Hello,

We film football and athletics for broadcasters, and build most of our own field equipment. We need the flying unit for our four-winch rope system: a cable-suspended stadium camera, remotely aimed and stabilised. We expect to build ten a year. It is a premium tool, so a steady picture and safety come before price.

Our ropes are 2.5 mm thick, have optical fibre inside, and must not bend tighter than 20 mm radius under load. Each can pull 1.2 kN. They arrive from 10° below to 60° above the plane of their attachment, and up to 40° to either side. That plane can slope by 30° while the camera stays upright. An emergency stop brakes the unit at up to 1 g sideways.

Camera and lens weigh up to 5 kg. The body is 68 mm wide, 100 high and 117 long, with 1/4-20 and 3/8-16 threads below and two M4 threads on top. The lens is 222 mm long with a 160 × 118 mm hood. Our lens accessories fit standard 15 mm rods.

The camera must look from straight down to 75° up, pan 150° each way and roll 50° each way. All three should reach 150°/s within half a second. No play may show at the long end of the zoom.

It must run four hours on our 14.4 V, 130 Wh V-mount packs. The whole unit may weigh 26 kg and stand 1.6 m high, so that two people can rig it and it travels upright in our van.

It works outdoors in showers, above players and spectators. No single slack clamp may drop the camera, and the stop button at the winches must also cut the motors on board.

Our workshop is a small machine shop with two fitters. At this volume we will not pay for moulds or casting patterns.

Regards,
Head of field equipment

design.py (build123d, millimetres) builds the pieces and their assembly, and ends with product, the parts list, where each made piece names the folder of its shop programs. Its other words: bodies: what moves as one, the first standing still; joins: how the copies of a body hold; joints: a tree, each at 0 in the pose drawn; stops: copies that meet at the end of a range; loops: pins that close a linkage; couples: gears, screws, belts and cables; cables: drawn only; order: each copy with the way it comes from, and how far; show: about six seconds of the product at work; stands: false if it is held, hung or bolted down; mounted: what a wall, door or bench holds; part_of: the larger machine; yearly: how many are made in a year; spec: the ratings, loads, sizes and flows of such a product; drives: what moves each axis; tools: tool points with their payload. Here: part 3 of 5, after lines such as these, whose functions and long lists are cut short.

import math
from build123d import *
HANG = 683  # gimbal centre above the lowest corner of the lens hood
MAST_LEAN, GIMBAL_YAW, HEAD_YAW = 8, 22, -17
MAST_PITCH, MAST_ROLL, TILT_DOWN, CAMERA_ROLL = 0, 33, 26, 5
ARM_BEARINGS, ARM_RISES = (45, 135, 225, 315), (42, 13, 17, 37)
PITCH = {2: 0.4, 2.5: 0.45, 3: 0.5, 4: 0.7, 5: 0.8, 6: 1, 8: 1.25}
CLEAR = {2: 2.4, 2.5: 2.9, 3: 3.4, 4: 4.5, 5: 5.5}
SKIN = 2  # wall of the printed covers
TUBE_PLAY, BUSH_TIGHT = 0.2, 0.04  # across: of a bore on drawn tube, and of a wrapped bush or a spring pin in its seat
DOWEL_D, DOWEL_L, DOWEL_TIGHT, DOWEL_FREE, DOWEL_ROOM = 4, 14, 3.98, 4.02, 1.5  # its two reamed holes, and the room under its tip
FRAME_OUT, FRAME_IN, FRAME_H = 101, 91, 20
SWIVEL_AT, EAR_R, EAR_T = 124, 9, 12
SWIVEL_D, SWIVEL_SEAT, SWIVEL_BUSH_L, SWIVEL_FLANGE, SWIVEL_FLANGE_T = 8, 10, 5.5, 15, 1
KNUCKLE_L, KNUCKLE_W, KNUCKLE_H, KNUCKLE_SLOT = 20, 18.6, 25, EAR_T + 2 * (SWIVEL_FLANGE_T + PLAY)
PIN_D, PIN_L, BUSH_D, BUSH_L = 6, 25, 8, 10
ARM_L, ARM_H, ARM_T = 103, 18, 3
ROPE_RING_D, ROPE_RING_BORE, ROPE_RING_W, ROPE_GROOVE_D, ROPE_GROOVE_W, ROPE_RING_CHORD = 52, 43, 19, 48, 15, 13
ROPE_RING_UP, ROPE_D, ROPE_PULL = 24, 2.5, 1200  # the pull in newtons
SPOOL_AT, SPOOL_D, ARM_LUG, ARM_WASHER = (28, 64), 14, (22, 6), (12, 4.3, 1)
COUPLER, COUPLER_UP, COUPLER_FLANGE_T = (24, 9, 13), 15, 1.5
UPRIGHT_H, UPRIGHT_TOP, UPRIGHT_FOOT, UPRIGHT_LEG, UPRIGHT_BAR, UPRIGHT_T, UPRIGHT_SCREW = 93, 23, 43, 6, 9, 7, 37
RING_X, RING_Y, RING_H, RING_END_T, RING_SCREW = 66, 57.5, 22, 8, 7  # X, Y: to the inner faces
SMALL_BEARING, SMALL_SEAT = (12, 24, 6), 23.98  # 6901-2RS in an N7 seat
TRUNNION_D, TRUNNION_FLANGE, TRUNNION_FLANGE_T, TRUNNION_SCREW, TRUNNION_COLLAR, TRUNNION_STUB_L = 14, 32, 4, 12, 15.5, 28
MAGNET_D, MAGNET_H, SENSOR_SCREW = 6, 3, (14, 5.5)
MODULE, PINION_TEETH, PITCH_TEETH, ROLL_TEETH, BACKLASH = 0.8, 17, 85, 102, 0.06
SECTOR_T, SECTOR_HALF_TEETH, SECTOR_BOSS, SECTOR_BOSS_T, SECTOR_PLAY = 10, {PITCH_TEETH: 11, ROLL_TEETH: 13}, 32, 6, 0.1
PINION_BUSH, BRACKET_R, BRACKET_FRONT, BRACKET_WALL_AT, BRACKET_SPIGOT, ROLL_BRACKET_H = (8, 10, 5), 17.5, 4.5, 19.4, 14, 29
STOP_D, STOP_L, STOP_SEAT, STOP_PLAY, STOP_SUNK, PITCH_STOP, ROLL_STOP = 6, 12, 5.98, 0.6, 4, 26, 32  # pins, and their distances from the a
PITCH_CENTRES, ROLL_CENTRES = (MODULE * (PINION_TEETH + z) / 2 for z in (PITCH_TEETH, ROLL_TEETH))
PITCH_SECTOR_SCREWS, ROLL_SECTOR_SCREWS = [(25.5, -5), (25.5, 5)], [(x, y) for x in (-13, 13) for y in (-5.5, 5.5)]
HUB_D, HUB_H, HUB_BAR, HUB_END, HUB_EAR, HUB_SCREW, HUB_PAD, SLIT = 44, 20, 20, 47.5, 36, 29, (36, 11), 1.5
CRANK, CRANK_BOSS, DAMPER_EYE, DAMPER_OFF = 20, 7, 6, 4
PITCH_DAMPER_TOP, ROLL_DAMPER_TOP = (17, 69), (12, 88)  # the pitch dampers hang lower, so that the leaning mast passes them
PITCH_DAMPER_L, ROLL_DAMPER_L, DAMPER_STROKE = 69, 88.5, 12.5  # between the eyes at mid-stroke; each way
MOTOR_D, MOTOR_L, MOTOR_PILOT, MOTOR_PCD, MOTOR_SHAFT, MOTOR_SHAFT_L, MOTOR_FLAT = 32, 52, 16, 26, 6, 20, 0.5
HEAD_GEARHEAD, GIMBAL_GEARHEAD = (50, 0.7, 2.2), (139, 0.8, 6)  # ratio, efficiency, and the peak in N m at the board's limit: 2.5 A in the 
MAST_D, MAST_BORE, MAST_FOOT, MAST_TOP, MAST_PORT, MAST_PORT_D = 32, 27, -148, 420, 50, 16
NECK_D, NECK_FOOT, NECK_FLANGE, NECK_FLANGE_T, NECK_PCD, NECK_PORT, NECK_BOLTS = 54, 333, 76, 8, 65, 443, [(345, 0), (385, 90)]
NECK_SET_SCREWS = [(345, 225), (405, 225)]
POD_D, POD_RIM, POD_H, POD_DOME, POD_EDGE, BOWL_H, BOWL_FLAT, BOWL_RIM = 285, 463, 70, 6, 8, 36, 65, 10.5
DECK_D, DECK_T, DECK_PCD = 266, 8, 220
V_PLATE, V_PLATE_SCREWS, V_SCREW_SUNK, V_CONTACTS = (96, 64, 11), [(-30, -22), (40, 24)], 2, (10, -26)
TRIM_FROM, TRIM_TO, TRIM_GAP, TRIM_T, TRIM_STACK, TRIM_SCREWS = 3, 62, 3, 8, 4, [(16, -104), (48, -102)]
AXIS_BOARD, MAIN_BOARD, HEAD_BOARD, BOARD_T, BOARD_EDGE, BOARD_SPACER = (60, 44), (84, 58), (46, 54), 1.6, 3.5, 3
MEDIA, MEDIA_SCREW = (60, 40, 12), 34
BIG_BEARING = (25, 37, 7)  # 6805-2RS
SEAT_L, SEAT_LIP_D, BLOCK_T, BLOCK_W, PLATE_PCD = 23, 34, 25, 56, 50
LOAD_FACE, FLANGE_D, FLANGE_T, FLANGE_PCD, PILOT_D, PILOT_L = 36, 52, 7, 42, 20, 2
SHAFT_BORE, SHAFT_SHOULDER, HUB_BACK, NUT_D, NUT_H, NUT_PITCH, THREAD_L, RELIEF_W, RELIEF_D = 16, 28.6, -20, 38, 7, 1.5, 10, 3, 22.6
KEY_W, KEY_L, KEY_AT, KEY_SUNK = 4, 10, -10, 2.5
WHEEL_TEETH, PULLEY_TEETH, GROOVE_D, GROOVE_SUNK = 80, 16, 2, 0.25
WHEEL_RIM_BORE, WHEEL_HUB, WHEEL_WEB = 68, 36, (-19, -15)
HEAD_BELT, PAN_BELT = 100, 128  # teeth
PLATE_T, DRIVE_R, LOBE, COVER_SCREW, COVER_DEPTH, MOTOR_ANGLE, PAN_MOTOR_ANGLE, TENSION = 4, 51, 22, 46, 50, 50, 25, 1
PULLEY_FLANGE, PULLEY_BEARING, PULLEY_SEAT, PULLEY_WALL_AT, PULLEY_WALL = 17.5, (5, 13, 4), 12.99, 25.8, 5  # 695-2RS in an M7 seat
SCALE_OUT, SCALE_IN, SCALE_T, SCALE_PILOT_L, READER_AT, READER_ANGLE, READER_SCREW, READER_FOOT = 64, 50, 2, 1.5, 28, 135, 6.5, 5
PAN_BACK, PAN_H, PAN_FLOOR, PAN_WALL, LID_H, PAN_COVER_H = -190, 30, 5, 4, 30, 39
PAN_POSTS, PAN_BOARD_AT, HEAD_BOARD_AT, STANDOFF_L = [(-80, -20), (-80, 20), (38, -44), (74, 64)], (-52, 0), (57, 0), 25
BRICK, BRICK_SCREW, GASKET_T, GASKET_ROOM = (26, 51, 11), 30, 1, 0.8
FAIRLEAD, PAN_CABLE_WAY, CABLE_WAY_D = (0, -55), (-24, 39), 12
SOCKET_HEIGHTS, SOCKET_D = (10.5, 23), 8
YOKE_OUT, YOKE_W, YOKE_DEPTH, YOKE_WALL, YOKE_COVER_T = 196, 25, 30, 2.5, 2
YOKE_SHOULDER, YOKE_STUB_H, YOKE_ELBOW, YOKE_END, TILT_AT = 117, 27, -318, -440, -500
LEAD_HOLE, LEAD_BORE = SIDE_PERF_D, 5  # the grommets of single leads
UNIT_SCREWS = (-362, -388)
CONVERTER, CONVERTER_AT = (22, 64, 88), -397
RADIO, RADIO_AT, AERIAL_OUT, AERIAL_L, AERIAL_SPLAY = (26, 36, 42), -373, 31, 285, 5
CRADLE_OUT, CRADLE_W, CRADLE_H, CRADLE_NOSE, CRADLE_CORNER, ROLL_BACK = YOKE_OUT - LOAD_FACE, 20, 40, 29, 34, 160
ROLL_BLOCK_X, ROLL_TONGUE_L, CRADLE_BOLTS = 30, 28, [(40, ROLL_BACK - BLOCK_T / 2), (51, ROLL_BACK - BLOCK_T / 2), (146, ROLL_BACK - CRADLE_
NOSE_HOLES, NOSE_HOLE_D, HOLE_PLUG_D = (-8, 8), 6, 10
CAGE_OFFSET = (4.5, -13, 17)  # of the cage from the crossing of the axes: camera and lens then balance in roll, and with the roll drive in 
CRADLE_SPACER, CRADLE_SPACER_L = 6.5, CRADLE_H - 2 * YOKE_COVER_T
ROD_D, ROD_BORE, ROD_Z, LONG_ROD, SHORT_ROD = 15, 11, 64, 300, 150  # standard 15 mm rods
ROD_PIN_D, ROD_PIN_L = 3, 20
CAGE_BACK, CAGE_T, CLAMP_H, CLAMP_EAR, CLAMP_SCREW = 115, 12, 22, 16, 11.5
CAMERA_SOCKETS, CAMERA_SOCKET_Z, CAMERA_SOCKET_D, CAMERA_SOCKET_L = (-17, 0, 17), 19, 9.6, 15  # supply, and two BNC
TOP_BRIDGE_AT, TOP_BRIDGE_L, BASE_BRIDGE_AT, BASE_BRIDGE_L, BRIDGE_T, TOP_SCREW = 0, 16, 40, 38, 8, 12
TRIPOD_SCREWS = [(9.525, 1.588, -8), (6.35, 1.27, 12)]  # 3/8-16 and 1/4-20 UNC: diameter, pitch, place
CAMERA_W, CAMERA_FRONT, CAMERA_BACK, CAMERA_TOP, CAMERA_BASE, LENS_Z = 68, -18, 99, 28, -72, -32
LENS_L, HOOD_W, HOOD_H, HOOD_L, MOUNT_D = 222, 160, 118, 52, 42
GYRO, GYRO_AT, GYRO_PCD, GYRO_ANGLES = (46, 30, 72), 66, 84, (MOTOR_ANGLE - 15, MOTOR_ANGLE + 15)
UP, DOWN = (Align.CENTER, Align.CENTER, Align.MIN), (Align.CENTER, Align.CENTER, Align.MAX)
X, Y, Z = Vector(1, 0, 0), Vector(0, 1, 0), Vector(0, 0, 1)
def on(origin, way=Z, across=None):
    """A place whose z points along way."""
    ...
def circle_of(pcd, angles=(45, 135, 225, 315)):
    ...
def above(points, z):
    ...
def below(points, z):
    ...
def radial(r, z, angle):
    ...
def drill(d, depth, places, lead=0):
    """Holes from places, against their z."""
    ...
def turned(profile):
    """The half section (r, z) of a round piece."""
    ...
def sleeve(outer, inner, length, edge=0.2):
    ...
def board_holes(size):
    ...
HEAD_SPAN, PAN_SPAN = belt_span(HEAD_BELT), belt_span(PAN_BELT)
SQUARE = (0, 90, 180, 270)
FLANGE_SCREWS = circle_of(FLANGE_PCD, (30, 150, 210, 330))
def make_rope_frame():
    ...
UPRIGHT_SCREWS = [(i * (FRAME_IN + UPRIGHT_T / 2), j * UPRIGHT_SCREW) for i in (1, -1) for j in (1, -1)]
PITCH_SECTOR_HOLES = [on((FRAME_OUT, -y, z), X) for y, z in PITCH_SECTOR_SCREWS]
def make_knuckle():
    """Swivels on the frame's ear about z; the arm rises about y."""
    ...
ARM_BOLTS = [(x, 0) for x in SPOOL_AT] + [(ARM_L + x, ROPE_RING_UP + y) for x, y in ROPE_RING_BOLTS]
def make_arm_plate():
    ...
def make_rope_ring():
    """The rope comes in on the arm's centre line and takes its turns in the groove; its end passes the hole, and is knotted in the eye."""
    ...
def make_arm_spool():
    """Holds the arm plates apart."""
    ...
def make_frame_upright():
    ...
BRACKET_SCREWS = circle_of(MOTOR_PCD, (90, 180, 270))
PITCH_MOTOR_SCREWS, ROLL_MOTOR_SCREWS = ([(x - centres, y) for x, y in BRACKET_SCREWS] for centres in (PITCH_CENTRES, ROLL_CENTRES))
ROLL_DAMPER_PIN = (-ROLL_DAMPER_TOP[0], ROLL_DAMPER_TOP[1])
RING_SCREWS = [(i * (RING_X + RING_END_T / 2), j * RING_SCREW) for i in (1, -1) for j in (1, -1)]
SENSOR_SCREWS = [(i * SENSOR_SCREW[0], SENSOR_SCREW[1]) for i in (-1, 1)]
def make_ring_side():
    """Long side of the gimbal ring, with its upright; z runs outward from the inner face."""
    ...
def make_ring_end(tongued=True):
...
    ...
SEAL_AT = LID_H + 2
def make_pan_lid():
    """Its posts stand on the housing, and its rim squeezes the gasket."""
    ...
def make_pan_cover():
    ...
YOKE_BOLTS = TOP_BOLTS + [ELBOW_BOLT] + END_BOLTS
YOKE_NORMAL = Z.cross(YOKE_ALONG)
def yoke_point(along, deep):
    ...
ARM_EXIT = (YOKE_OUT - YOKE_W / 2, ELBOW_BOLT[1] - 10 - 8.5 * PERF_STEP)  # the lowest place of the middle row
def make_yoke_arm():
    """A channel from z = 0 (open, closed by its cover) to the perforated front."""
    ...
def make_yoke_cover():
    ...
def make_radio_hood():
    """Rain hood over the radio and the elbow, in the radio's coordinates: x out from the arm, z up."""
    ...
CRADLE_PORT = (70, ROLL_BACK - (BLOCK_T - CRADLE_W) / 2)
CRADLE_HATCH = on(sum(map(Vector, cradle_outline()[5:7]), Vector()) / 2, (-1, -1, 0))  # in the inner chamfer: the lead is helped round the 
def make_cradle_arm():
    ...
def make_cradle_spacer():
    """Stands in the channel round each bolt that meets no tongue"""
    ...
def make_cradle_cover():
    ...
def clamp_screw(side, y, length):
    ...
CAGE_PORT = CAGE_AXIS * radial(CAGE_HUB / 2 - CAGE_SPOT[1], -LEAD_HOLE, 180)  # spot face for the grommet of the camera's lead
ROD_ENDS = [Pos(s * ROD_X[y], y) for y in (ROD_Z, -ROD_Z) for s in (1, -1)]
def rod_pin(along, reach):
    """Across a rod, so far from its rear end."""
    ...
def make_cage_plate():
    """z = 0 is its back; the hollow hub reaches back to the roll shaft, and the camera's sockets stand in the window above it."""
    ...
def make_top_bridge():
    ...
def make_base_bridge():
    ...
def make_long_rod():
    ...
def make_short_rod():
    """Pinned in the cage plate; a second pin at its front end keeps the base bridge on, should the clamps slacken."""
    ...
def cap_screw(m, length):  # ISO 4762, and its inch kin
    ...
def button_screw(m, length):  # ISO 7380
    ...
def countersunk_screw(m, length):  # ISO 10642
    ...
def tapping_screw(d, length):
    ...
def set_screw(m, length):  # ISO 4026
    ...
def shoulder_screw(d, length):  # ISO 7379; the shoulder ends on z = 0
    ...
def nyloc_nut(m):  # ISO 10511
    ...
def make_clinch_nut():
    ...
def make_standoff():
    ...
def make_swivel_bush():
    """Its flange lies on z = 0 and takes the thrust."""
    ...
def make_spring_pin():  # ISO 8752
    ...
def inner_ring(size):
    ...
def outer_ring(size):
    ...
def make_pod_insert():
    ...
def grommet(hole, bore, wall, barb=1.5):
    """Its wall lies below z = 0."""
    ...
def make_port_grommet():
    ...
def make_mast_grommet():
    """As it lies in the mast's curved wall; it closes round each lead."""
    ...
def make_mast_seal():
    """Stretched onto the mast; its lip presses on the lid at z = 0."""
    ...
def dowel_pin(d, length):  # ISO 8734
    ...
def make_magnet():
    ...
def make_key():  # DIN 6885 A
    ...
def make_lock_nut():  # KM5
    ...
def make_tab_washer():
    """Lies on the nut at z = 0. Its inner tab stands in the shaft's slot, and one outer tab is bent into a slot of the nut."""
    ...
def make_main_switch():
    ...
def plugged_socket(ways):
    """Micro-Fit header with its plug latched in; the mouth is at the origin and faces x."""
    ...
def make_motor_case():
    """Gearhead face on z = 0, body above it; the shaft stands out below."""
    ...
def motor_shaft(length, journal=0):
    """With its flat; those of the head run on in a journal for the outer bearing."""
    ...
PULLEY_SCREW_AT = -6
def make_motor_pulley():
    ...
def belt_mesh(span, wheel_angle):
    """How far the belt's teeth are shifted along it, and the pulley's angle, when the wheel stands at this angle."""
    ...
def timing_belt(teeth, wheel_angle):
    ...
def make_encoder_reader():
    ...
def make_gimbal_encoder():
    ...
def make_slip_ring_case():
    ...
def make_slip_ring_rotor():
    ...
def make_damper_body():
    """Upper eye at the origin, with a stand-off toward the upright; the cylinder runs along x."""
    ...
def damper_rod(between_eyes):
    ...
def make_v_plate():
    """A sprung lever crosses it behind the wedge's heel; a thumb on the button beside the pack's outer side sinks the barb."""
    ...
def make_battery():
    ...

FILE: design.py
def flanged_box(size, holes, screw):
    with BuildPart() as part:
        Box(*size, align=UP)
        chamfer(part.edges().group_by(Axis.Z)[-1], 1)
        with Locations(*holes):
            Box(9, 9, 2, align=UP)
        drill(CLEAR[screw], 2, above(holes, 2))
    return part.part


def make_media_converter():
    return flanged_box(MEDIA, [(-MEDIA_SCREW, 0), (MEDIA_SCREW, 0)], 2.5)


def make_fibre_coupler():
    """Its flange lies on an arm plate at z = 0, under the nuts of the spools; its body stands over the arm."""
    middle, apart = sum(SPOOL_AT) / 2, SPOOL_AT[1] - SPOOL_AT[0]
    with BuildPart() as part:
        with BuildSketch():
            with Locations((middle, 0)):
                SlotCenterToCenter(apart, 11)
                Rectangle(COUPLER[0], COUPLER_UP, align=(Align.CENTER, Align.MIN))
        extrude(amount=COUPLER_FLANGE_T)
        with Locations((middle, COUPLER_UP, COUPLER_FLANGE_T)):
            Box(*COUPLER, align=DOWN)
        drill(CLEAR[4], COUPLER_FLANGE_T, above(ARM_BOLTS[:2], COUPLER_FLANGE_T))
    return part.part


def make_camera_supply():
    return flanged_box(BRICK, [(0, -BRICK_SCREW), (0, BRICK_SCREW)], 3)


def make_service_socket():
    with BuildPart() as part:
        Cylinder(SOCKET_D / 2, 9, align=DOWN)
        Cylinder(5, 1.5, align=UP)
        drill(5.5, 6, [Pos(0, 0, 1.5)])
        with Locations(*above(circle_of(2.6), -4.5)):
            Cylinder(0.35, 4, align=UP)
    return part.part


def unit_holes(at, x=0):
    return [on((x, 0, z - at), -X) for z in UNIT_SCREWS]


def make_lens_converter():
    w, d, h = CONVERTER
    with BuildPart() as part:
        Box(w, d, h, align=(Align.MIN, Align.CENTER, Align.CENTER))
        fillet(part.edges().filter_by(Axis.Z), 2.5)
        with Locations((w, -22, 0), (w, 22, 0)):
            Box(1.2, 2, h, mode=Mode.SUBTRACT)
        drill(3, 9, unit_holes(CONVERTER_AT))
    return part.part


def make_terminal_plug():
    with BuildPart() as part:
        Box(12, 40, 10, align=UP)
        drill(3, 4, [Pos(0, y, 10) for y in range(-15, 16, 5)])
    return part.part


def make_data_plug():
    with BuildPart() as part:
        Box(12, 31, 6, align=DOWN)
        with BuildSketch(Plane.YZ):
            Polygon((-15.5, -6), (-15.5, -18), (-6, -34), (6, -34), (15.5, -18), (15.5, -6), align=None)
        extrude(amount=6, both=True)
    return part.part


AERIAL_AT = 13


def make_radio():
    w, d, h = RADIO
    with BuildPart() as part:
        Box(w, d - 0.4, h, align=(Align.MIN, Align.CENTER, Align.CENTER))
        chamfer(part.edges().filter_by(Axis.Y).group_by(Axis.X)[-1].sort_by(Axis.Z)[0], 9)
        drill(3, 8, unit_holes(RADIO_AT))
        drill(6.35, 7, [on((w, 0, AERIAL_AT), X)])
    return part.part


def make_aerial():
    with BuildPart() as part:
        with Locations(on((0, 0, 0), X)):
            Cylinder(6.35 / 2, 6, align=DOWN)
            Cylinder(4.5, AERIAL_OUT, align=UP)
        with BuildSketch(Plane(Pos(AERIAL_OUT, 0, 0) * Rot(0, -AERIAL_SPLAY, 0) * Location(Plane.XZ))):
            Polygon((0, 6), (0, -AERIAL_L), (2, -AERIAL_L), (2.5, 50 - AERIAL_L), (4.5, 62 - AERIAL_L), (5, -165), (6, -160), (5.5, 6), align=None)
        revolve(axis=Axis((AERIAL_OUT, 0, 0), (-math.sin(math.radians(AERIAL_SPLAY)), 0, math.cos(math.radians(AERIAL_SPLAY)))))
    return part.part


GYRO_HOLES = below(circle_of(GYRO_PCD, [a + 90 - MOTOR_ANGLE for a in GYRO_ANGLES]), 0)


def make_gyro():
    """Stands on the roll drive's plate, in the roll block's coordinates."""
    w, d, h = GYRO
    with BuildPart() as part:
        with Locations((0, GYRO_AT, 0)):
            Box(w, h, d, align=UP)
        chamfer(part.edges(), 2)
        drill(3, 8, GYRO_HOLES)
    return part.part


TOP_HOLES = [Pos(s * TOP_SCREW, TOP_BRIDGE_AT, CAMERA_TOP) for s in (1, -1)]
BASE_HOLES = [on((0, BASE_BRIDGE_AT + y, CAMERA_BASE), -Z) for d, pitch, y in TRIPOD_SCREWS]
REAR_SOCKETS = [on((x, CAMERA_BACK, CAMERA_SOCKET_Z), Y, -X) for x in CAMERA_SOCKETS]
LENS_AXIS = on((0, CAMERA_FRONT, LENS_Z), -Y, X)


def make_camera():
    length, high = CAMERA_BACK - CAMERA_FRONT, CAMERA_TOP - CAMERA_BASE
    middle = Vector(0, CAMERA_FRONT + length / 2, CAMERA_BASE + high / 2)
    with BuildPart() as part:
        with Locations(middle):
            Box(CAMERA_W, length, high)
        chamfer(part.edges(), 4)
        for s in (1, -1):  # side panels and their vents
            with BuildSketch(Plane(middle + X * s * CAMERA_W / 2, Y, X * s)):
                RectangleRounded(length - 14, high - 14, 4)
                RectangleRounded(length - 16, high - 16, 3, mode=Mode.SUBTRACT)
                with Locations((25, 0)):
                    with GridLocations(6, 1, 5, 1):
                        SlotOverall(34, 2.5, rotation=90)
            extrude(amount=-0.8, mode=Mode.SUBTRACT)
        with Locations(LENS_AXIS):
            Cylinder(31, 8, align=UP)  # breech ring of the B4 mount
        drill(MOUNT_D, 20, [LENS_AXIS * Pos(0, 0, 8)])
        with Locations(*REAR_SOCKETS):
            Cylinder(CAMERA_SOCKET_D / 2, CAMERA_SOCKET_L, align=UP)
        drill(4, 8, TOP_HOLES)
        for (d, pitch, y), hole in zip(TRIPOD_SCREWS, BASE_HOLES):
            drill(d, 10, [hole])
    return part.part


def make_camera_plug():
    """Angled; its lead leaves toward x."""
    with BuildPart() as part:
        with Locations((0, 0, 7)):
            Cylinder(7, 26, align=UP)
        with Locations(on((0, 0, 27), X)):
            Cylinder(4, 14, align=UP)
        drill(CAMERA_SOCKET_D, CAMERA_SOCKET_L, [Pos(0, 0, CAMERA_SOCKET_L)])
    return part.part


def make_fibre_adapter():
    with BuildPart() as part:
        with Locations((0, 52, CAMERA_TOP)):
            Box(CAMERA_W - 8, 78, 22, align=UP)
        chamfer(part.edges().group_by(Axis.Z)[-1], 2)
        with Locations(on((CAMERA_W / 2 - 4, 60, CAMERA_TOP + 10), X)):
            Cylinder(4, 8, align=UP)
    return part.part


def make_lens_barrel():
    """z runs forward from the camera's front."""
    hood = LENS_L - HOOD_L
    with BuildPart() as part:
        revolve(turned([(0, -10), (MOUNT_D / 2, -10), (MOUNT_D / 2, 8), (29, 8), (29, 22), (36, 26), (36, 48), (39, 48), (39, 64), (37, 64), (37, 70), (41, 70), (41, 98), (39, 98), (39, 108), (44, 112), (44, 150), (42, 150), (42, 156), (47.5, 160), (47.5, hood + 22), (44, hood + 22), (41, hood + 14), (0, hood + 14)]), Axis.Z)
        for r, start, end in ((41, 74, 94), (44, 118, 146)):  # ribbed zoom and focus rings
            with Locations((0, 0, start)):
                with PolarLocations(r, 30):
                    Box(1.6, 3.5, end - start, align=UP, mode=Mode.SUBTRACT)
        with BuildPart() as grip:  # zoom and iris servo
            with Locations((-52, 12, 82)):
                Box(50, 74, 104)
            fillet(grip.edges(), 18)
            with Locations((-52, 49, 82)):
                Box(14, 8, 44)
            with Locations(on((-66, 44, 112), Y), on((-40, 46, 114), Y)):
                Cylinder(4, 8)
            with Locations(*[on((-66, y, 129), (-1, 0, 2)) for y in (16, 28)]):
                Cylinder(4.5, 8)
    return part.part


def make_lens_glass():
    with BuildPart() as part:
        with BuildSketch(Plane.XZ):
            with BuildLine():
                Polyline((0, 8), (0, 0), (40, 0), (40, 1))
                TangentArc((0, 8), (40, 1), tangent=(1, 0))
            make_face()
        revolve(axis=Axis.Z)
    return part.part


def make_lens_hood():
    with BuildPart() as part:
        for wall, mode in ((0, Mode.ADD), (2.5, Mode.SUBTRACT)):
            with BuildPart(mode=mode):
                for z, w, h, r in ((8 + wall, 104, 104, 46), (34, HOOD_W - 8, HOOD_H - 6, 20), (HOOD_L, HOOD_W, HOOD_H, 15)):
                    with BuildSketch(Plane.XY.offset(z)):
                        RectangleRounded(w - 2 * wall, h - 2 * wall, r - wall)
                loft(ruled=True)
        Cylinder(51, 10, align=UP)
        revolve(turned([(47, 9), (50, 9), (52.5, 30), (50.5, 30), (50.5, 25), (47, 25)]), Axis.Z)  # stepped rings round the front glass
        drill(95, 30, [Pos(0, 0, 30)])
    return part.part


# ======================================================================== places
PLUMB = Pos(0, 0, HANG) * Rot(0, -MAST_LEAN, 0)
MAST = PLUMB * Rot(0, 0, GIMBAL_YAW)
RING = MAST * Rot(0, MAST_ROLL, 0)
FRAME = RING * Rot(-MAST_PITCH, 0, 0)
YOKE = PLUMB * Rot(0, 0, HEAD_YAW)
CRADLE = YOKE * Pos(0, 0, TILT_AT) * Rot(TILT_DOWN, 0, 0)
ROLLED = CRADLE * Rot(0, CAMERA_ROLL, 0)
CAGE = ROLLED * Pos(*CAGE_OFFSET)
HALF_TURN, FLIP = Rot(0, 0, 180), Rot(180, 0, 0)
BOTH = (Pos(), HALF_TURN)


def at(place, *point):
    return (place * Pos(*point)).position


def way(place, *direction):
    return at(place, *direction) - place.position


KNUCKLES = [FRAME * Rot(0, 0, a) * Pos(SWIVEL_AT, 0, 0) for a in ARM_BEARINGS]
ARMS = [k * on((KNUCKLE_L, 0, 0), -Y, X) * Rot(0, 0, rise) for k, rise in zip(KNUCKLES, ARM_RISES)]
ARM_FACE = ROPE_RING_W / 2 + ARM_T
ARM_HEADS = [on((x, y, -ARM_FACE - ARM_WASHER[2] * (x == SPOOL_AT[1])), -Z) for x, y in ARM_BOLTS]
ARM_NUTS = [arm * Pos(x, y, ARM_FACE + COUPLER_FLANGE_T * (arm is ARMS[0] and x in SPOOL_AT)) for arm in ARMS for x, y in ARM_BOLTS]
FRAME_UPRIGHTS = [FRAME * t * on((FRAME_IN, 0, 0), X, Y) for t in BOTH]
PITCH_TRUNNIONS = [FRAME * t * on((FRAME_OUT, 0, 0), X, Y) for t in BOTH]
PITCH_SECTOR = FRAME * on((FRAME_IN - SECTOR_T - SECTOR_BOSS_T, 0, 0), X, -Y)
RING_SIDES = [RING * t * on((0, RING_Y, 0), Y, -X) for t in BOTH]
RING_ENDS = [RING * t * on((RING_X, 0, 0), X, Y) for t in BOTH]
ROLL_TRUNNIONS = [MAST * t * on((0, HUB_END, 0), Y, X) for t in BOTH]
ROLL_SECTOR = MAST * on((0, HUB_END - SECTOR_T, 0), Y, X)
GIMBAL_BEARINGS = [p * Pos(0, 0, RING_END_T - SMALL_BEARING[2]) for p in RING_ENDS] + RING_SIDES
GIMBAL_ENCODERS = [RING_ENDS[1] * Rot(0, 180, 0), RING_SIDES[1] * Pos(0, 0, UPRIGHT_T)]
MAGNETS = [PITCH_TRUNNIONS[1] * Pos(0, 0, RING_X + 1 - FRAME_OUT), ROLL_TRUNNIONS[1] * Pos(0, 0, RING_Y + UPRIGHT_T - 1 - HUB_END - MAGNET_H)]

# A tooth of each pinion stands in the sector's middle gap when the joint is in its middle position.
PITCH_RATIO, ROLL_RATIO, BELT_RATIO = PITCH_TEETH / PINION_TEETH, ROLL_TEETH / PINION_TEETH, WHEEL_TEETH / PULLEY_TEETH
PITCH_MOTOR = RING * on((RING_X, -PITCH_CENTRES, 0), -X, Y)
ROLL_MOTOR = RING * on((ROLL_CENTRES, RING_Y - ROLL_BRACKET_H, 0), -Y, -X)
PITCH_ROTOR = PITCH_MOTOR * Rot(0, 0, 180 - MAST_PITCH * PITCH_RATIO)
ROLL_ROTOR = ROLL_MOTOR * Rot(0, 0, 180 - MAST_ROLL * ROLL_RATIO)
PINIONS = [PITCH_ROTOR * FLIP, ROLL_ROTOR * FLIP]
BRACKETS = PITCH_BRACKET, ROLL_BRACKET = PITCH_MOTOR * FLIP, ROLL_MOTOR * FLIP
STOP_PINS = [RING_ENDS[0] * Pos(-PITCH_STOP, 0, STOP_L), ROLL_BRACKET * Pos(ROLL_CENTRES - ROLL_STOP, 0, ROLL_BRACKET_H - 1)]


def damper(upright, top, crank):
    """Places of body and rod between an upright's pin and a crank's pin."""
    upper = at(upright, *top, -DAMPER_EYE - DAMPER_OFF)
    return [on(p, way(upright, 0, 0, 1), crank - upper) for p in (upper, crank)]


DAMPERS = [damper(u, PITCH_DAMPER_TOP, at(e, CRANK, 0, RING_END_T + CRANK_BOSS)) for u, e in zip(FRAME_UPRIGHTS, RING_ENDS)]
DAMPERS += [damper(u, ROLL_DAMPER_PIN, at(t, CRANK, 0, 0)) for u, t in zip(RING_SIDES, ROLL_TRUNNIONS)]

POD = MAST * Pos(0, 0, POD_RIM)
POD_BOARDS = [MAST * p * Pos(0, 0, BOARD_SPACER) for p in (MAIN_PLACE, PITCH_BOARD_PLACE, ROLL_BOARD_PLACE)]
SWITCH = POD * SWITCH_PLACE

PAN = YOKE * Pos(0, 0, PAN_BACK)
YOKE_SIDES = [YOKE * t for t in BOTH]  # right, left

YOKE_ARMS = [s * on((0, YOKE_DEPTH / 2 - YOKE_COVER_T, 0), -Y, X) for s in YOKE_SIDES]
IDLE_BLOCK, TILT_BLOCK = (s * on((YOKE_OUT, 0, TILT_AT), -X, -Y) for s in YOKE_SIDES)
ROLL_BLOCK = CRADLE * on((0, ROLL_BACK, 0), -Y, X)
CRADLE_SIDES = [CRADLE, CRADLE * Rot(0, 180, 0)]
CONVERTER_PLACE, RADIO_PLACE = (s * Pos(YOKE_OUT, 0, z) for s, z in zip(YOKE_SIDES, (CONVERTER_AT, RADIO_AT)))

# Pan, tilt and roll: the seat with x toward the motor, and the shaft with x toward its key.
SEATS = [PAN * Rot(0, 0, PAN_MOTOR_ANGLE), TILT_BLOCK * Rot(0, 0, 90 + MOTOR_ANGLE), ROLL_BLOCK * Rot(0, 0, 90 - MOTOR_ANGLE)]
SHAFTS = [MAST * Pos(0, 0, PAN_BACK), CRADLE * on((-YOKE_OUT, 0, 0), X, Y), ROLLED * on((0, ROLL_BACK, 0), -Y, X)]
IDLE_SHAFT = CRADLE * on((YOKE_OUT, 0, 0), -X, Y)
SPANS = [PAN_SPAN, HEAD_SPAN, HEAD_SPAN]
WHEEL_ANGLES = [GIMBAL_YAW - HEAD_YAW - PAN_MOTOR_ANGLE, TILT_DOWN - 90 - MOTOR_ANGLE, MOTOR_ANGLE - 90 - CAMERA_ROLL]
HEAD_MOTORS = [s * Pos(span, 0, 0) for s, span in zip(SEATS, SPANS)]
HEAD_ROTORS = [m * Rot(0, 0, belt_mesh(span, a)[1]) for m, span, a in zip(HEAD_MOTORS, SPANS, WHEEL_ANGLES)]
PULLEY_BRACKETS = [m * Rot(0, 180, 0) for m in HEAD_MOTORS]
MOTORS = [m * Rot(0, 0, 45) for m in HEAD_MOTORS + [PITCH_MOTOR, ROLL_MOTOR]]
ROTORS = HEAD_ROTORS + [PITCH_ROTOR, ROLL_ROTOR]
BEARING_HEIGHTS = (SEAT_L - BIG_BEARING[2], 0)
AXIS_BOARDS = [PAN * PAN_BOARD_PLACE] + [s * DRIVE_BOARD_PLACE for s in SEATS[1:]] + POD_BOARDS[1:]
JUNCTION = PAN * HEAD_BOARD_PLACE
SLIP_RING = SHAFTS[0] * Pos(0, 0, LOAD_FACE + PILOT_L)

CAGE_PLATE, TOP_BRIDGE, BASE_BRIDGE = (CAGE * on((0, y, 0), -Y, X) for y in (CAGE_BACK, TOP_BRIDGE_AT + TOP_BRIDGE_L / 2, BASE_BRIDGE_AT + BASE_BRIDGE_L / 2))
CLAMP_SCREWS = [p * clamp_screw(s, y, length) for p, y, length in ((CAGE_PLATE, ROD_Z, CAGE_T), (CAGE_PLATE, -ROD_Z, CAGE_T), (TOP_BRIDGE, ROD_Z, TOP_BRIDGE_L), (BASE_BRIDGE, -ROD_Z, BASE_BRIDGE_L)) for s in (1, -1)]
LENS = CAGE * LENS_AXIS
YOKE_BOLT_PLACES = [s * on((x, 0, z), -Y) for s in YOKE_SIDES for x, z in YOKE_BOLTS]
CRADLE_BOLT_PLACES = [CRADLE * Pos(s * x, y, 0) for s in (1, -1) for x, y in CRADLE_BOLTS]
SPACED_BOLTS = CRADLE_BOLT_PLACES[2:4] + CRADLE_BOLT_PLACES[6:]
SIDE_EXITS = [(0, 155.5, 5.5), (0, 117, -5.5), (1, 144.5, 5.5)]  # holes in the arms' outer walls that thin leads take: arm, place along it, row
LEAD_GROMMETS = [s * on((ARM_EXIT[0], YOKE_DEPTH / 2, ARM_EXIT[1]), Y) for s in YOKE_SIDES]
LEAD_GROMMETS += [YOKE_ARMS[k] * on((*yoke_point(along, 0), YOKE_DEPTH / 2 - YOKE_COVER_T - row), YOKE_NORMAL) for k, along, row in SIDE_EXITS] + [CRADLE_SIDES[1] * on((*CRADLE_PORT, 0), Y), CAGE_PLATE * CAGE_PORT]
ROD_PINS = [CAGE_PLATE * p * rod_pin(along, -ROD_PIN_L / 2) for rods, along in ((ROD_ENDS, CAGE_T / 2), (ROD_ENDS[2:], SHORT_ROD - CAGE_T / 2)) for p in rods]
LOAD_SCREW_PLACES = [s * p for s, t in zip(SHAFTS + [IDLE_SHAFT], (6, 4, 6, 4)) for p in above(FLANGE_SCREWS, LOAD_FACE + t)]


def each(places, piece):
    return [p * piece for p in places]


def within(places, inner):
    return [p * q for p in places for q in inner]


BOARDS = [("Main board-1", POD_BOARDS[0], MAIN_SOCKETS), ("Head board-1", JUNCTION, HEAD_SOCKETS), *[(f"Axis board-{k}", place, AXIS_SOCKETS) for k, place in enumerate(AXIS_BOARDS, 1)]]


def sockets_of(ways):
    """Board and place of each socket of this size."""
    return [(board, place * inner) for board, place, sockets in BOARDS for count, inner in sockets.values() if count == ways]


def plugged(ways):
    return each([place for board, place in sockets_of(ways)], plugged_socket(ways))


if __name__ == "__main__":
    m3x12, damper_body, m25x8, tapping = cap_screw(3, 12), make_damper_body(), cap_screw(2.5, 8), tapping_screw(2.9, 13)
    m4_nut, m3_set, m5x8, dowel = nyloc_nut(4), set_screw(3, 3), button_screw(5, 8), dowel_pin(DOWEL_D, DOWEL_L)
    assembly = Compound(children=[
        FRAME * make_rope_frame(),  # Rope frame-1
        *each(within(KNUCKLES, [Pos(0, 0, EAR_T / 2), FLIP * Pos(0, 0, EAR_T / 2)]), make_swivel_bush()),  # Swivel bush
        *each(KNUCKLES, make_knuckle()),  # Knuckle
        *each(within(KNUCKLES, [Pos(0, 0, -PIN_L / 2)]), shoulder_screw(SWIVEL_D, PIN_L)),  # Swivel pin
        *each(within(KNUCKLES, [Pos(0, 0, -PIN_L / 2) * FLIP]), nyloc_nut(6)),  # Swivel nut
        *each(within(ARMS, [Pos(0, 0, -BUSH_L / 2)]), sleeve(BUSH_D + BUSH_TIGHT, PIN_D, BUSH_L, 0)),  # Arm bush
        *each(within(ARMS, [Pos(0, 0, -ARM_FACE), Pos(0, 0, ROPE_RING_W / 2)]), make_arm_plate()),  # Arm plate
        *each(within(ARMS, [Pos(ARM_L, ROPE_RING_UP, 0)]), make_rope_ring()),  # Rope ring
        *each(within(ARMS, [Pos(x, 0, 0) for x in SPOOL_AT]), make_arm_spool()),  # Arm spool
        *each(within(ARMS, below(ARM_BOLTS[1:2], -ARM_FACE)), sleeve(*ARM_WASHER, 0)),  # Arm washer
        *each(within(ARMS, ARM_HEADS), button_screw(4, 35)),  # Arm bolt
        *each(ARM_NUTS, m4_nut),  # Arm nut
        ARMS[0] * Pos(0, 0, ARM_FACE) * make_fibre_coupler(),  # Fibre coupler-1
        *each(within(ARMS, [Pos(0, 0, -ARM_FACE)]), shoulder_screw(PIN_D, PIN_L)),  # Arm pin
        *each(within(ARMS, [Pos(0, 0, -ARM_FACE) * FLIP]), nyloc_nut(5)),  # Arm pin nut
        *each(FRAME_UPRIGHTS, make_frame_upright()),  # Frame upright
        *each(within([FRAME], below(UPRIGHT_SCREWS, -FRAME_H / 2)), cap_screw(3, 30)),  # Upright screw
        *each(PITCH_TRUNNIONS, make_pitch_trunnion()),  # Pitch trunnion
        *each(within(PITCH_TRUNNIONS, above([(-TRUNNION_SCREW, 0), (TRUNNION_SCREW, 0)], TRUNNION_FLANGE_T)), m3x12),  # Trunnion screw
        PITCH_SECTOR * make_pitch_sector(),  # Pitch sector-1
        *each(within([FRAME], PITCH_SECTOR_HOLES), cap_screw(4, 20)),  # Pitch sector screw
        *each(RING_SIDES, make_ring_side()),  # Ring side
        *each(RING_ENDS, make_ring_end()),  # Ring end
        *each(within(RING_SIDES, above(RING_SCREWS, UPRIGHT_T)), m3x12),  # Ring screw
        *each(GIMBAL_BEARINGS, outer_ring(SMALL_BEARING)),  # Gimbal bearing outer
        *each(GIMBAL_BEARINGS, inner_ring(SMALL_BEARING)),  # Gimbal bearing inner
        *each(GIMBAL_ENCODERS, make_gimbal_encoder()),  # Gimbal encoder
        *each(within(GIMBAL_ENCODERS, above(SENSOR_SCREWS, 2)), m25x8),  # Encoder screw
        *each(MAGNETS, make_magnet()),  # Encoder magnet
        *each(MOTORS[:3], make_motor_case()),  # Gearmotor
        *each(ROTORS[:3], motor_shaft(PULLEY_WALL_AT - 0.3, PULLEY_BEARING[2] + 0.5)),  # Gearmotor shaft
        *each(MOTORS[3:], make_motor_case()),  # Gimbal gearmotor
        *each(ROTORS[3:], motor_shaft(MOTOR_SHAFT_L)),  # Gimbal gearmotor shaft
        *each(PINIONS, make_pinion()),  # Pinion
        *each(within(PINIONS, [radial(MOTOR_SHAFT / 2 - MOTOR_FLAT + 3, PINION_SCREW_AT, 0)]), m3_set),  # Pinion screw
        PITCH_BRACKET * make_pitch_bracket(),  # Pitch bracket-1
        ROLL_BRACKET * make_roll_bracket(),  # Roll bracket-1
        *each(within(BRACKETS, [Pos(0, 0, BRACKET_WALL_AT)]), sleeve(PINION_BUSH[1] + BUSH_TIGHT, PINION_BUSH[0], PINION_BUSH[2], 0)),  # Pinion bush
        *each(STOP_PINS, dowel_pin(STOP_D, STOP_L)),  # Stop pin
        *each(within([PITCH_BRACKET], above(BRACKET_SCREWS, PITCH_BRACKET_H)), countersunk_screw(3, 30)),  # Pitch motor screw
        *each(within(RING_SIDES[:1], above(ROLL_MOTOR_SCREWS, UPRIGHT_T - 2)), cap_screw(3, 40)),  # Roll motor screw
        *each([body for body, rod in DAMPERS[:2]], damper_body),  # Pitch damper body
        *each([rod for body, rod in DAMPERS[:2]], damper_rod(PITCH_DAMPER_L)),  # Pitch damper rod
        *each([body for body, rod in DAMPERS[2:]], damper_body),  # Roll damper body
        *each([rod for body, rod in DAMPERS[2:]], damper_rod(ROLL_DAMPER_L)),  # Roll damper rod
        *each([body * Pos(0, 0, DAMPER_EYE + DAMPER_OFF) * FLIP for body, rod in DAMPERS], shoulder_screw(4, DAMPER_EYE + DAMPER_OFF)),  # Upper damper pin
        *each([rod for body, rod in DAMPERS], shoulder_screw(4, DAMPER_EYE)),  # Lower damper pin
        MAST * make_mast_hub(),  # Mast hub-1
        MAST * on((-HUB_SCREW, HUB_BAR / 2, 0), Y) * cap_screw(5, 20),  # Hub screw-1
        *each(ROLL_TRUNNIONS, make_roll_trunnion()),  # Roll trunnion
        ROLL_SECTOR * make_roll_sector(),  # Roll sector-1
        *each(within([ROLL_SECTOR], above(ROLL_SECTOR_SCREWS, SECTOR_T)), countersunk_screw(4, 20)),  # Roll sector screw
        MAST * make_mast(),  # Mast-1
        MAST * Pos(0, 0, MAST_PORT) * make_mast_grommet(),  # Mast grommet-1
        MAST * Pos(0, 0, HUB_H / 2) * make_safety_collar(),  # Safety collar-1
        *each(within([MAST], MAST_KEY_SCREWS), m5x8),  # Mast key screw
        MAST * make_pod_neck(),  # Pod neck-1
        *each([MAST * radial(NECK_D / 2 - 6, z, a) for z, a in NECK_BOLTS], cap_screw(5, 45)),  # Neck bolt
        *each([MAST * radial(MAST_D / 2 + 10, z, a) for z, a in NECK_SET_SCREWS], set_screw(5, 10)),  # Neck set screw
        POD * make_pod_deck(),  # Pod deck-1
        *each(within([POD], above(circle_of(NECK_PCD), DECK_T)), countersunk_screw(5, 16)),  # Deck screw
        *each([POD * Rot(0, 0, a) * Pos(0, 0, DECK_T + k * TRIM_T) for k in range(TRIM_STACK) for a in SQUARE], make_trim_weight()),  # Trim weight
        *each(within([POD], above(TRIM_HOLES, DECK_T + TRIM_STACK * TRIM_T)), cap_screw(5, 40)),  # Trim screw
        POD * make_pod_bowl(),  # Pod bowl-1
        *each(within([POD], above(BOWL_SCREWS, DECK_T)), tapping_screw(2.9, 16)),  # Bowl screw
        *each(within([POD], [p * Pos(0, 0, -SKIN - 0.6) for p in POD_SCREWS]), make_pod_insert()),  # Pod insert
        POD * make_pod_cover(),  # Pod cover-1
        *each(within([POD], POD_SCREWS), button_screw(4, 8)),  # Pod screw
        SWITCH * make_main_switch(),  # Main switch-1
        *each(within([MAST], BATTERY_PLACES), make_v_plate()),  # V plate
        *each(within(within([MAST], BATTERY_PLACES), above(V_PLATE_SCREWS, V_PLATE[2] - V_SCREW_SUNK)), countersunk_screw(4, 16)),  # V plate screw
        *each(within(within([MAST], BATTERY_PLACES), [Pos(0, 0, V_PLATE[2])]), make_battery()),  # Battery
        POD_BOARDS[0] * make_main_board(),  # Main board-1
        *each(AXIS_BOARDS, make_axis_board()),  # Axis board
        JUNCTION * make_head_board(),  # Head board-1
        *plugged(2),  # Switch connector
        *plugged(4),  # Power connector
        *plugged(6),  # Bus connector
        *plugged(8),  # Motor connector
        *plugged(10),  # Trunk connector
        *each(within([POD], below(POD_BOARD_HOLES, 0)) + within([PAN], above(HEAD_BOARD_HOLES, PAN_FLOOR)), sleeve(5, 2.7, BOARD_SPACER, 0)),  # Board spacer
        *each(within([POD], below(POD_BOARD_HOLES, -BOARD_SPACER - BOARD_T)), m25x8),  # Pod board screw
        MAST * MEDIA_PLACE * make_media_converter(),  # Media converter-1
        *each(within([POD], below(MEDIA_HOLES, -2)), cap_screw(2.5, 6)),  # Media screw
        SHAFTS[0] * Pos(0, 0, LOAD_FACE) * make_mast_foot(),  # Mast foot-1
        *each(within([MAST], FOOT_SCREWS), m5x8),  # Foot screw
        SLIP_RING * make_slip_ring_case(),  # Slip ring case-1
        PAN * Pos(0, 0, LOAD_FACE + PILOT_L) * make_slip_ring_rotor(),  # Slip ring rotor-1
        *each(SHAFTS, make_joint_shaft()),  # Joint shaft
        IDLE_SHAFT * make_idle_shaft(),  # Idle shaft-1
        *each(within(SEATS, [Pos(0, 0, z) for z in BEARING_HEIGHTS]) + [IDLE_BLOCK * Pos(0, 0, BEARING_HEIGHTS[0])], outer_ring(BIG_BEARING)),  # Joint bearing outer
        *each(within(SEATS, [Pos(0, 0, z) for z in BEARING_HEIGHTS]) + [IDLE_BLOCK * Pos(0, 0, BEARING_HEIGHTS[0])], inner_ring(BIG_BEARING)),  # Joint bearing inner
        *each(within(SEATS, [Pos(0, 0, (SEAT_L - OUTER_SPACER_L) / 2)]), make_outer_spacer()),  # Outer spacer
        *each(within(SHAFTS, [Pos(0, 0, (SEAT_L - INNER_SPACER_L) / 2)]), make_inner_spacer()),  # Inner spacer
        *each(within(SHAFTS, [radial(BIG_BEARING[0] / 2 - KEY_SUNK, KEY_AT, 0)]), make_key()),  # Wheel key
        *each(SHAFTS, make_belt_wheel()),  # Belt wheel
        *each(within(SHAFTS, [Pos(0, 0, WHEEL_WEB[1])]), sleeve(SCALE_OUT, SCALE_IN, SCALE_T, 0)),  # Encoder ring
        *each(within(SHAFTS, [Pos(0, 0, NUT_AT + NUT_H)]), make_tab_washer()),  # Tab washer
        *each(within(SHAFTS, [Pos(0, 0, NUT_AT)]), make_lock_nut()),  # Lock nut
        *each(within(SHAFTS[1:], [STOP_DOWEL]), dowel),  # Stop dowel
        *each(LOAD_SCREW_PLACES[:4] + LOAD_SCREW_PLACES[8:12], cap_screw(4, 12)),  # Long flange screw
        *each(LOAD_SCREW_PLACES[4:8] + LOAD_SCREW_PLACES[12:], cap_screw(4, 10)),  # Short flange screw
        SEATS[0] * make_pan_plate(),  # Pan plate-1
        *each(SEATS[1:], make_drive_plate()),  # Drive plate
        *each(within(SEATS + [IDLE_BLOCK * Rot(0, 0, 45)], below(circle_of(PLATE_PCD, SQUARE), -PLATE_T)), button_screw(4, 12)),  # Plate screw
        *each(within(SEATS, below(PLATE_DOWELS, -PLATE_T)), dowel),  # Plate dowel
        *each(within(SEATS[:1], below(PAN_PLATE_SCREWS, -PLATE_T)), cap_screw(3, 10)),  # Pan plate screw
        *each(within(SEATS, [READER_PLACE]), make_encoder_reader()),  # Encoder reader
        *each(within(SEATS, below(READER_HOLES, -PLATE_T - READER_FOOT)), cap_screw(2, 8)),  # Reader screw
        *each(PULLEY_BRACKETS, make_pulley_bracket()),  # Pulley bracket
        *each(within(PULLEY_BRACKETS, [Pos(0, 0, PULLEY_WALL_AT)]), outer_ring(PULLEY_BEARING)),  # Pulley bearing outer
        *each(within(PULLEY_BRACKETS, [Pos(0, 0, PULLEY_WALL_AT)]), inner_ring(PULLEY_BEARING)),  # Pulley bearing inner
        *each(within(PULLEY_BRACKETS, above(BRACKET_SCREWS, PULLEY_BRACKET_H)), countersunk_screw(3, 35)),  # Motor screw
        *each(HEAD_ROTORS, make_motor_pulley()),  # Motor pulley
        *each(within(HEAD_ROTORS, [radial(MOTOR_SHAFT / 2 - MOTOR_FLAT + 3, PULLEY_SCREW_AT, 0)]), m3_set),  # Pulley screw
        SEATS[0] * timing_belt(PAN_BELT, WHEEL_ANGLES[0]),  # Pan belt-1
        SEATS[1] * timing_belt(HEAD_BELT, WHEEL_ANGLES[1]),  # Tilt belt-1
        SEATS[2] * timing_belt(HEAD_BELT, WHEEL_ANGLES[2]),  # Roll belt-1
        *each(SEATS[1:], make_drive_cover()),  # Drive cover
        *each(within(SEATS[1:], COVER_PORTS), make_port_grommet()),  # Port grommet
        *each(within(SEATS[1:], above(COVER_SCREWS, 0)), tapping),  # Drive cover screw
        *each(HEAD_MOTORS[1:], make_motor_cap()),  # Motor cap
        *each(within(SEATS[1:], below(CAP_SCREWS, -PLATE_T)), tapping),  # Motor cap screw
        *each(within(AXIS_BOARDS[1:3], above(board_holes(AXIS_BOARD), BOARD_T)), tapping_screw(2.2, 6.5)),  # Cover board screw
        PAN * make_pan_housing(),  # Pan housing-1
        PAN * Pos(*PAN_CABLE_WAY, PAN_FLOOR) * grommet(CABLE_WAY_D, CABLE_WAY_D - 3, PAN_FLOOR),  # Floor grommet-1
        PAN * Pos(0, 0, PAN_H) * make_lid_gasket(),  # Lid gasket-1
        PAN * Pos(0, 0, PAN_H) * make_pan_lid(),  # Pan lid-1
        SHAFTS[0] * Pos(0, 0, PAN_H + SEAL_AT) * make_mast_seal(),  # Mast seal-1
        PAN * make_pan_cover(),  # Pan cover-1
        *each(within([PAN], above(PAN_POSTS, PAN_H + 2.5) + below(PAN_POSTS, -2.5)), cap_screw(3, 8)),  # Pan screw
        *each(within([PAN], above(PAN_BOARD_HOLES, PAN_FLOOR)), make_standoff()),  # Board standoff
        *each(within(AXIS_BOARDS[:1], above(board_holes(AXIS_BOARD), BOARD_T)) + within([JUNCTION], above(board_holes(HEAD_BOARD), BOARD_T)), m25x8),  # Pan board screw
        PAN * Pos(*PAN_BOARD_AT, PAN_FLOOR) * make_camera_supply(),  # Camera supply-1
        *each(within([PAN], above(BRICK_HOLES, PAN_FLOOR + 2)), cap_screw(3, 6)),  # Supply screw
        *each(within([PAN], SOCKET_PLACES), make_service_socket()),  # Service socket
        *each(YOKE_ARMS, make_yoke_arm()),  # Yoke arm
        *each(YOKE_ARMS, make_yoke_cover()),  # Yoke cover
        *each(LEAD_GROMMETS, grommet(LEAD_HOLE, LEAD_BORE, YOKE_WALL)),  # Lead grommet
        *each(within(YOKE_BOLT_PLACES, [Pos(0, 0, YOKE_DEPTH / 2)]), button_screw(4, 35)),  # Yoke bolt
        *each(within(YOKE_BOLT_PLACES, [FLIP * Pos(0, 0, YOKE_DEPTH / 2)]), make_clinch_nut()),  # Yoke nut
        TILT_BLOCK * make_tilt_block(),  # Tilt block-1
        IDLE_BLOCK * make_idle_block(),  # Idle block-1
        IDLE_BLOCK * make_bearing_cap(),  # Bearing cap-1
        CONVERTER_PLACE * make_lens_converter(),  # Lens converter-1
        CONVERTER_PLACE * Pos(CONVERTER[0] / 2, 0, CONVERTER[2] / 2) * make_terminal_plug(),  # Terminal plug-1
        CONVERTER_PLACE * Pos(CONVERTER[0] / 2 + 2, 0, -CONVERTER[2] / 2) * make_data_plug(),  # Data plug-1
        RADIO_PLACE * make_radio_hood(),  # Radio hood-1
        RADIO_PLACE * Pos(SKIN, 0, 0) * make_radio(),  # Radio-1
        RADIO_PLACE * Pos(SKIN + RADIO[0], 0, AERIAL_AT) * make_aerial(),  # Aerial-1
        *each([s * on((YOKE_OUT - YOKE_WALL, 0, z), -X) for s in YOKE_SIDES for z in UNIT_SCREWS], cap_screw(3, 10)),  # Unit screw
        ROLL_BLOCK * make_roll_block(),  # Roll block-1
        *each(CRADLE_SIDES, make_cradle_arm()),  # Cradle arm
        *each(within(CRADLE_SIDES, [Pos(0, 0, -CRADLE_H / 2)]), make_cradle_cover()),  # Cradle cover
        *each(within(SPACED_BOLTS, [Pos(0, 0, -CRADLE_SPACER_L / 2)]), make_cradle_spacer()),  # Cradle spacer
        *each(within(CRADLE_BOLT_PLACES, [Pos(0, 0, CRADLE_H / 2)]), cap_screw(4, 50)),  # Cradle bolt
        *each(within(CRADLE_BOLT_PLACES, [FLIP * Pos(0, 0, CRADLE_H / 2)]), m4_nut),  # Cradle nut
        *each(within(CRADLE_SIDES, [CRADLE_HATCH]), grommet(HOLE_PLUG_D, 0, YOKE_WALL, 0.4)),  # Blind grommet
        CAGE_PLATE * make_cage_plate(),  # Cage plate-1
        *each(within([CAGE_PLATE], ROD_ENDS[:2]), make_long_rod()),  # Long rod
        *each(within([CAGE_PLATE], ROD_ENDS[2:]), make_short_rod()),  # Short rod
        *each(ROD_PINS, make_spring_pin()),  # Rod pin
        TOP_BRIDGE * make_top_bridge(),  # Top bridge-1

        BASE_BRIDGE * make_base_bridge(),  # Base bridge-1
        *each(CLAMP_SCREWS, cap_screw(4, 20)),  # Clamp screw
        ROLL_BLOCK * make_gyro(),  # Gyro-1
        *each(within(SEATS[2:], below(GYRO_SCREWS, -PLATE_T)), button_screw(3, 10)),  # Gyro screw
        CAGE * make_camera(),  # Camera-1
        CAGE * REAR_SOCKETS[0] * make_camera_plug(),  # Camera plug-1
        CAGE * make_fibre_adapter(),  # Fibre adapter-1
        *each(within([CAGE], [p * Pos(0, 0, BRIDGE_T) for p in TOP_HOLES]), button_screw(4, 14)),  # Camera top screw
        CAGE * BASE_HOLES[0] * Pos(0, 0, BRIDGE_T) * cap_screw(TRIPOD_SCREWS[0][0], 16),  # Large tripod screw-1
        CAGE * BASE_HOLES[1] * Pos(0, 0, BRIDGE_T) * cap_screw(TRIPOD_SCREWS[1][0], 16),  # Small tripod screw-1
        LENS * make_lens_barrel(),  # Lens barrel-1
        LENS * Pos(0, 0, LENS_L - HOOD_L + 14) * make_lens_glass(),  # Lens glass-1
        LENS * Pos(0, 0, LENS_L - HOOD_L) * make_lens_hood(),  # Lens hood-1
    ])


# ======================================================================== product
def n(name, *numbers):
    """Copies by their numbers; a pair stands for a run."""
    return [f"{name}-{k}" for item in numbers for k in (range(item[0], item[1] + 1) if isinstance(item, tuple) else [item])]


def thread(d, place, depth, pitch=None, male=False):
    return {"male": male, "d": d, "pitch": pitch or PITCH[d], "from": list(place.position), "to": list(at(place, 0, 0, -depth))}


def made(name, material, finish, **more):
    return {name: {"folder": name.lower().replace(" ", "_"), "material": material, "finish": finish, **more}}


def bought(what, finish, *names, **more):
    return {name: {"bought": what, "finish": finish, **more} for name in names}


def hinge(name, parent, child, place, axis=(0, 0, 1), span=None, drawn=0, **more):
    limits = {"range": [span[0] - drawn, span[1] - drawn]} if span else {}
    return {"name": name, "type": "hinge", "on": parent, "moves": child, "at": list(place.position), "axis": list(way(place, *axis)), **limits, **more}


def put(names, place=None, direction=(0, 0, 1), travel=40):
    return {"put": names, **({"from": list(way(place, *direction)), "travel": travel} if place else {})}


def moved(names, place, *moves):
    return {"put": names, "path": [list(way(place, *move)) for move in moves]}


def each_in(name, places, first=1, direction=(0, 0, 1), travel=25):
    return [put(n(name, first + k), p, direction, travel) for k, p in enumerate(places)]


def group(name, *steps):
    return {"group": name, "steps": list(steps)}


ALU, HARD_ALU, STAINLESS = "aluminium 6061-T6", "aluminium 7075-T6", "stainless steel 303"
ANODISED, BLACK, COVER, BRIGHT, DARK = "#17191b anodised", "#17191b paint", "#141617 plastic", "stainless steel", "blackened steel"
BACK, LEFT, RIGHT, FRONT, REAR = (0, 0, -1), (-1, 0, 0), (1, 0, 0), (0, -1, 0), (0, 1, 0)
NUT_THREAD = thread(BIG_BEARING[0], Pos(0, 0, HUB_BACK), THREAD_L, NUT_PITCH, True)
GEARMOTOR = "flat brushless motor 32 mm, 24 V 32 W, with Hall sensors and"
GEARMOTORS = (("Gearmotor", f"backlash-free strain wave gearhead {HEAD_GEARHEAD[0]}:1", 210), ("Gimbal gearmotor", f"planetary gearhead {GIMBAL_GEARHEAD[0]}:1", 245))  # with their grams
CONNECTORS = {2: "Switch connector", 4: "Power connector", 6: "Bus connector", 8: "Motor connector", 10: "Trunk connector"}
SOLDERED = {f"{name}-{k}": board for ways, name in CONNECTORS.items() for k, (board, place) in enumerate(sockets_of(ways), 1)}
DAMPER_KINDS = (("Pitch", PITCH_DAMPER_L), ("Roll", ROLL_DAMPER_L))
CAMERA_KIT = "2/3-inch box camera 12 V 28 W with fibre adapter and 4.5-63 mm servo zoom lens"
CONVERTER_NAME = "lens control converter 12 V, CAN to RS-422, with its plugs"

# Screws are of class 10.9 or 12.9, with black or bright zinc flake; those that go into metal without a lock nut are set with thread locker. The gimbal's teeth run in open-gear grease.
pieces = {}
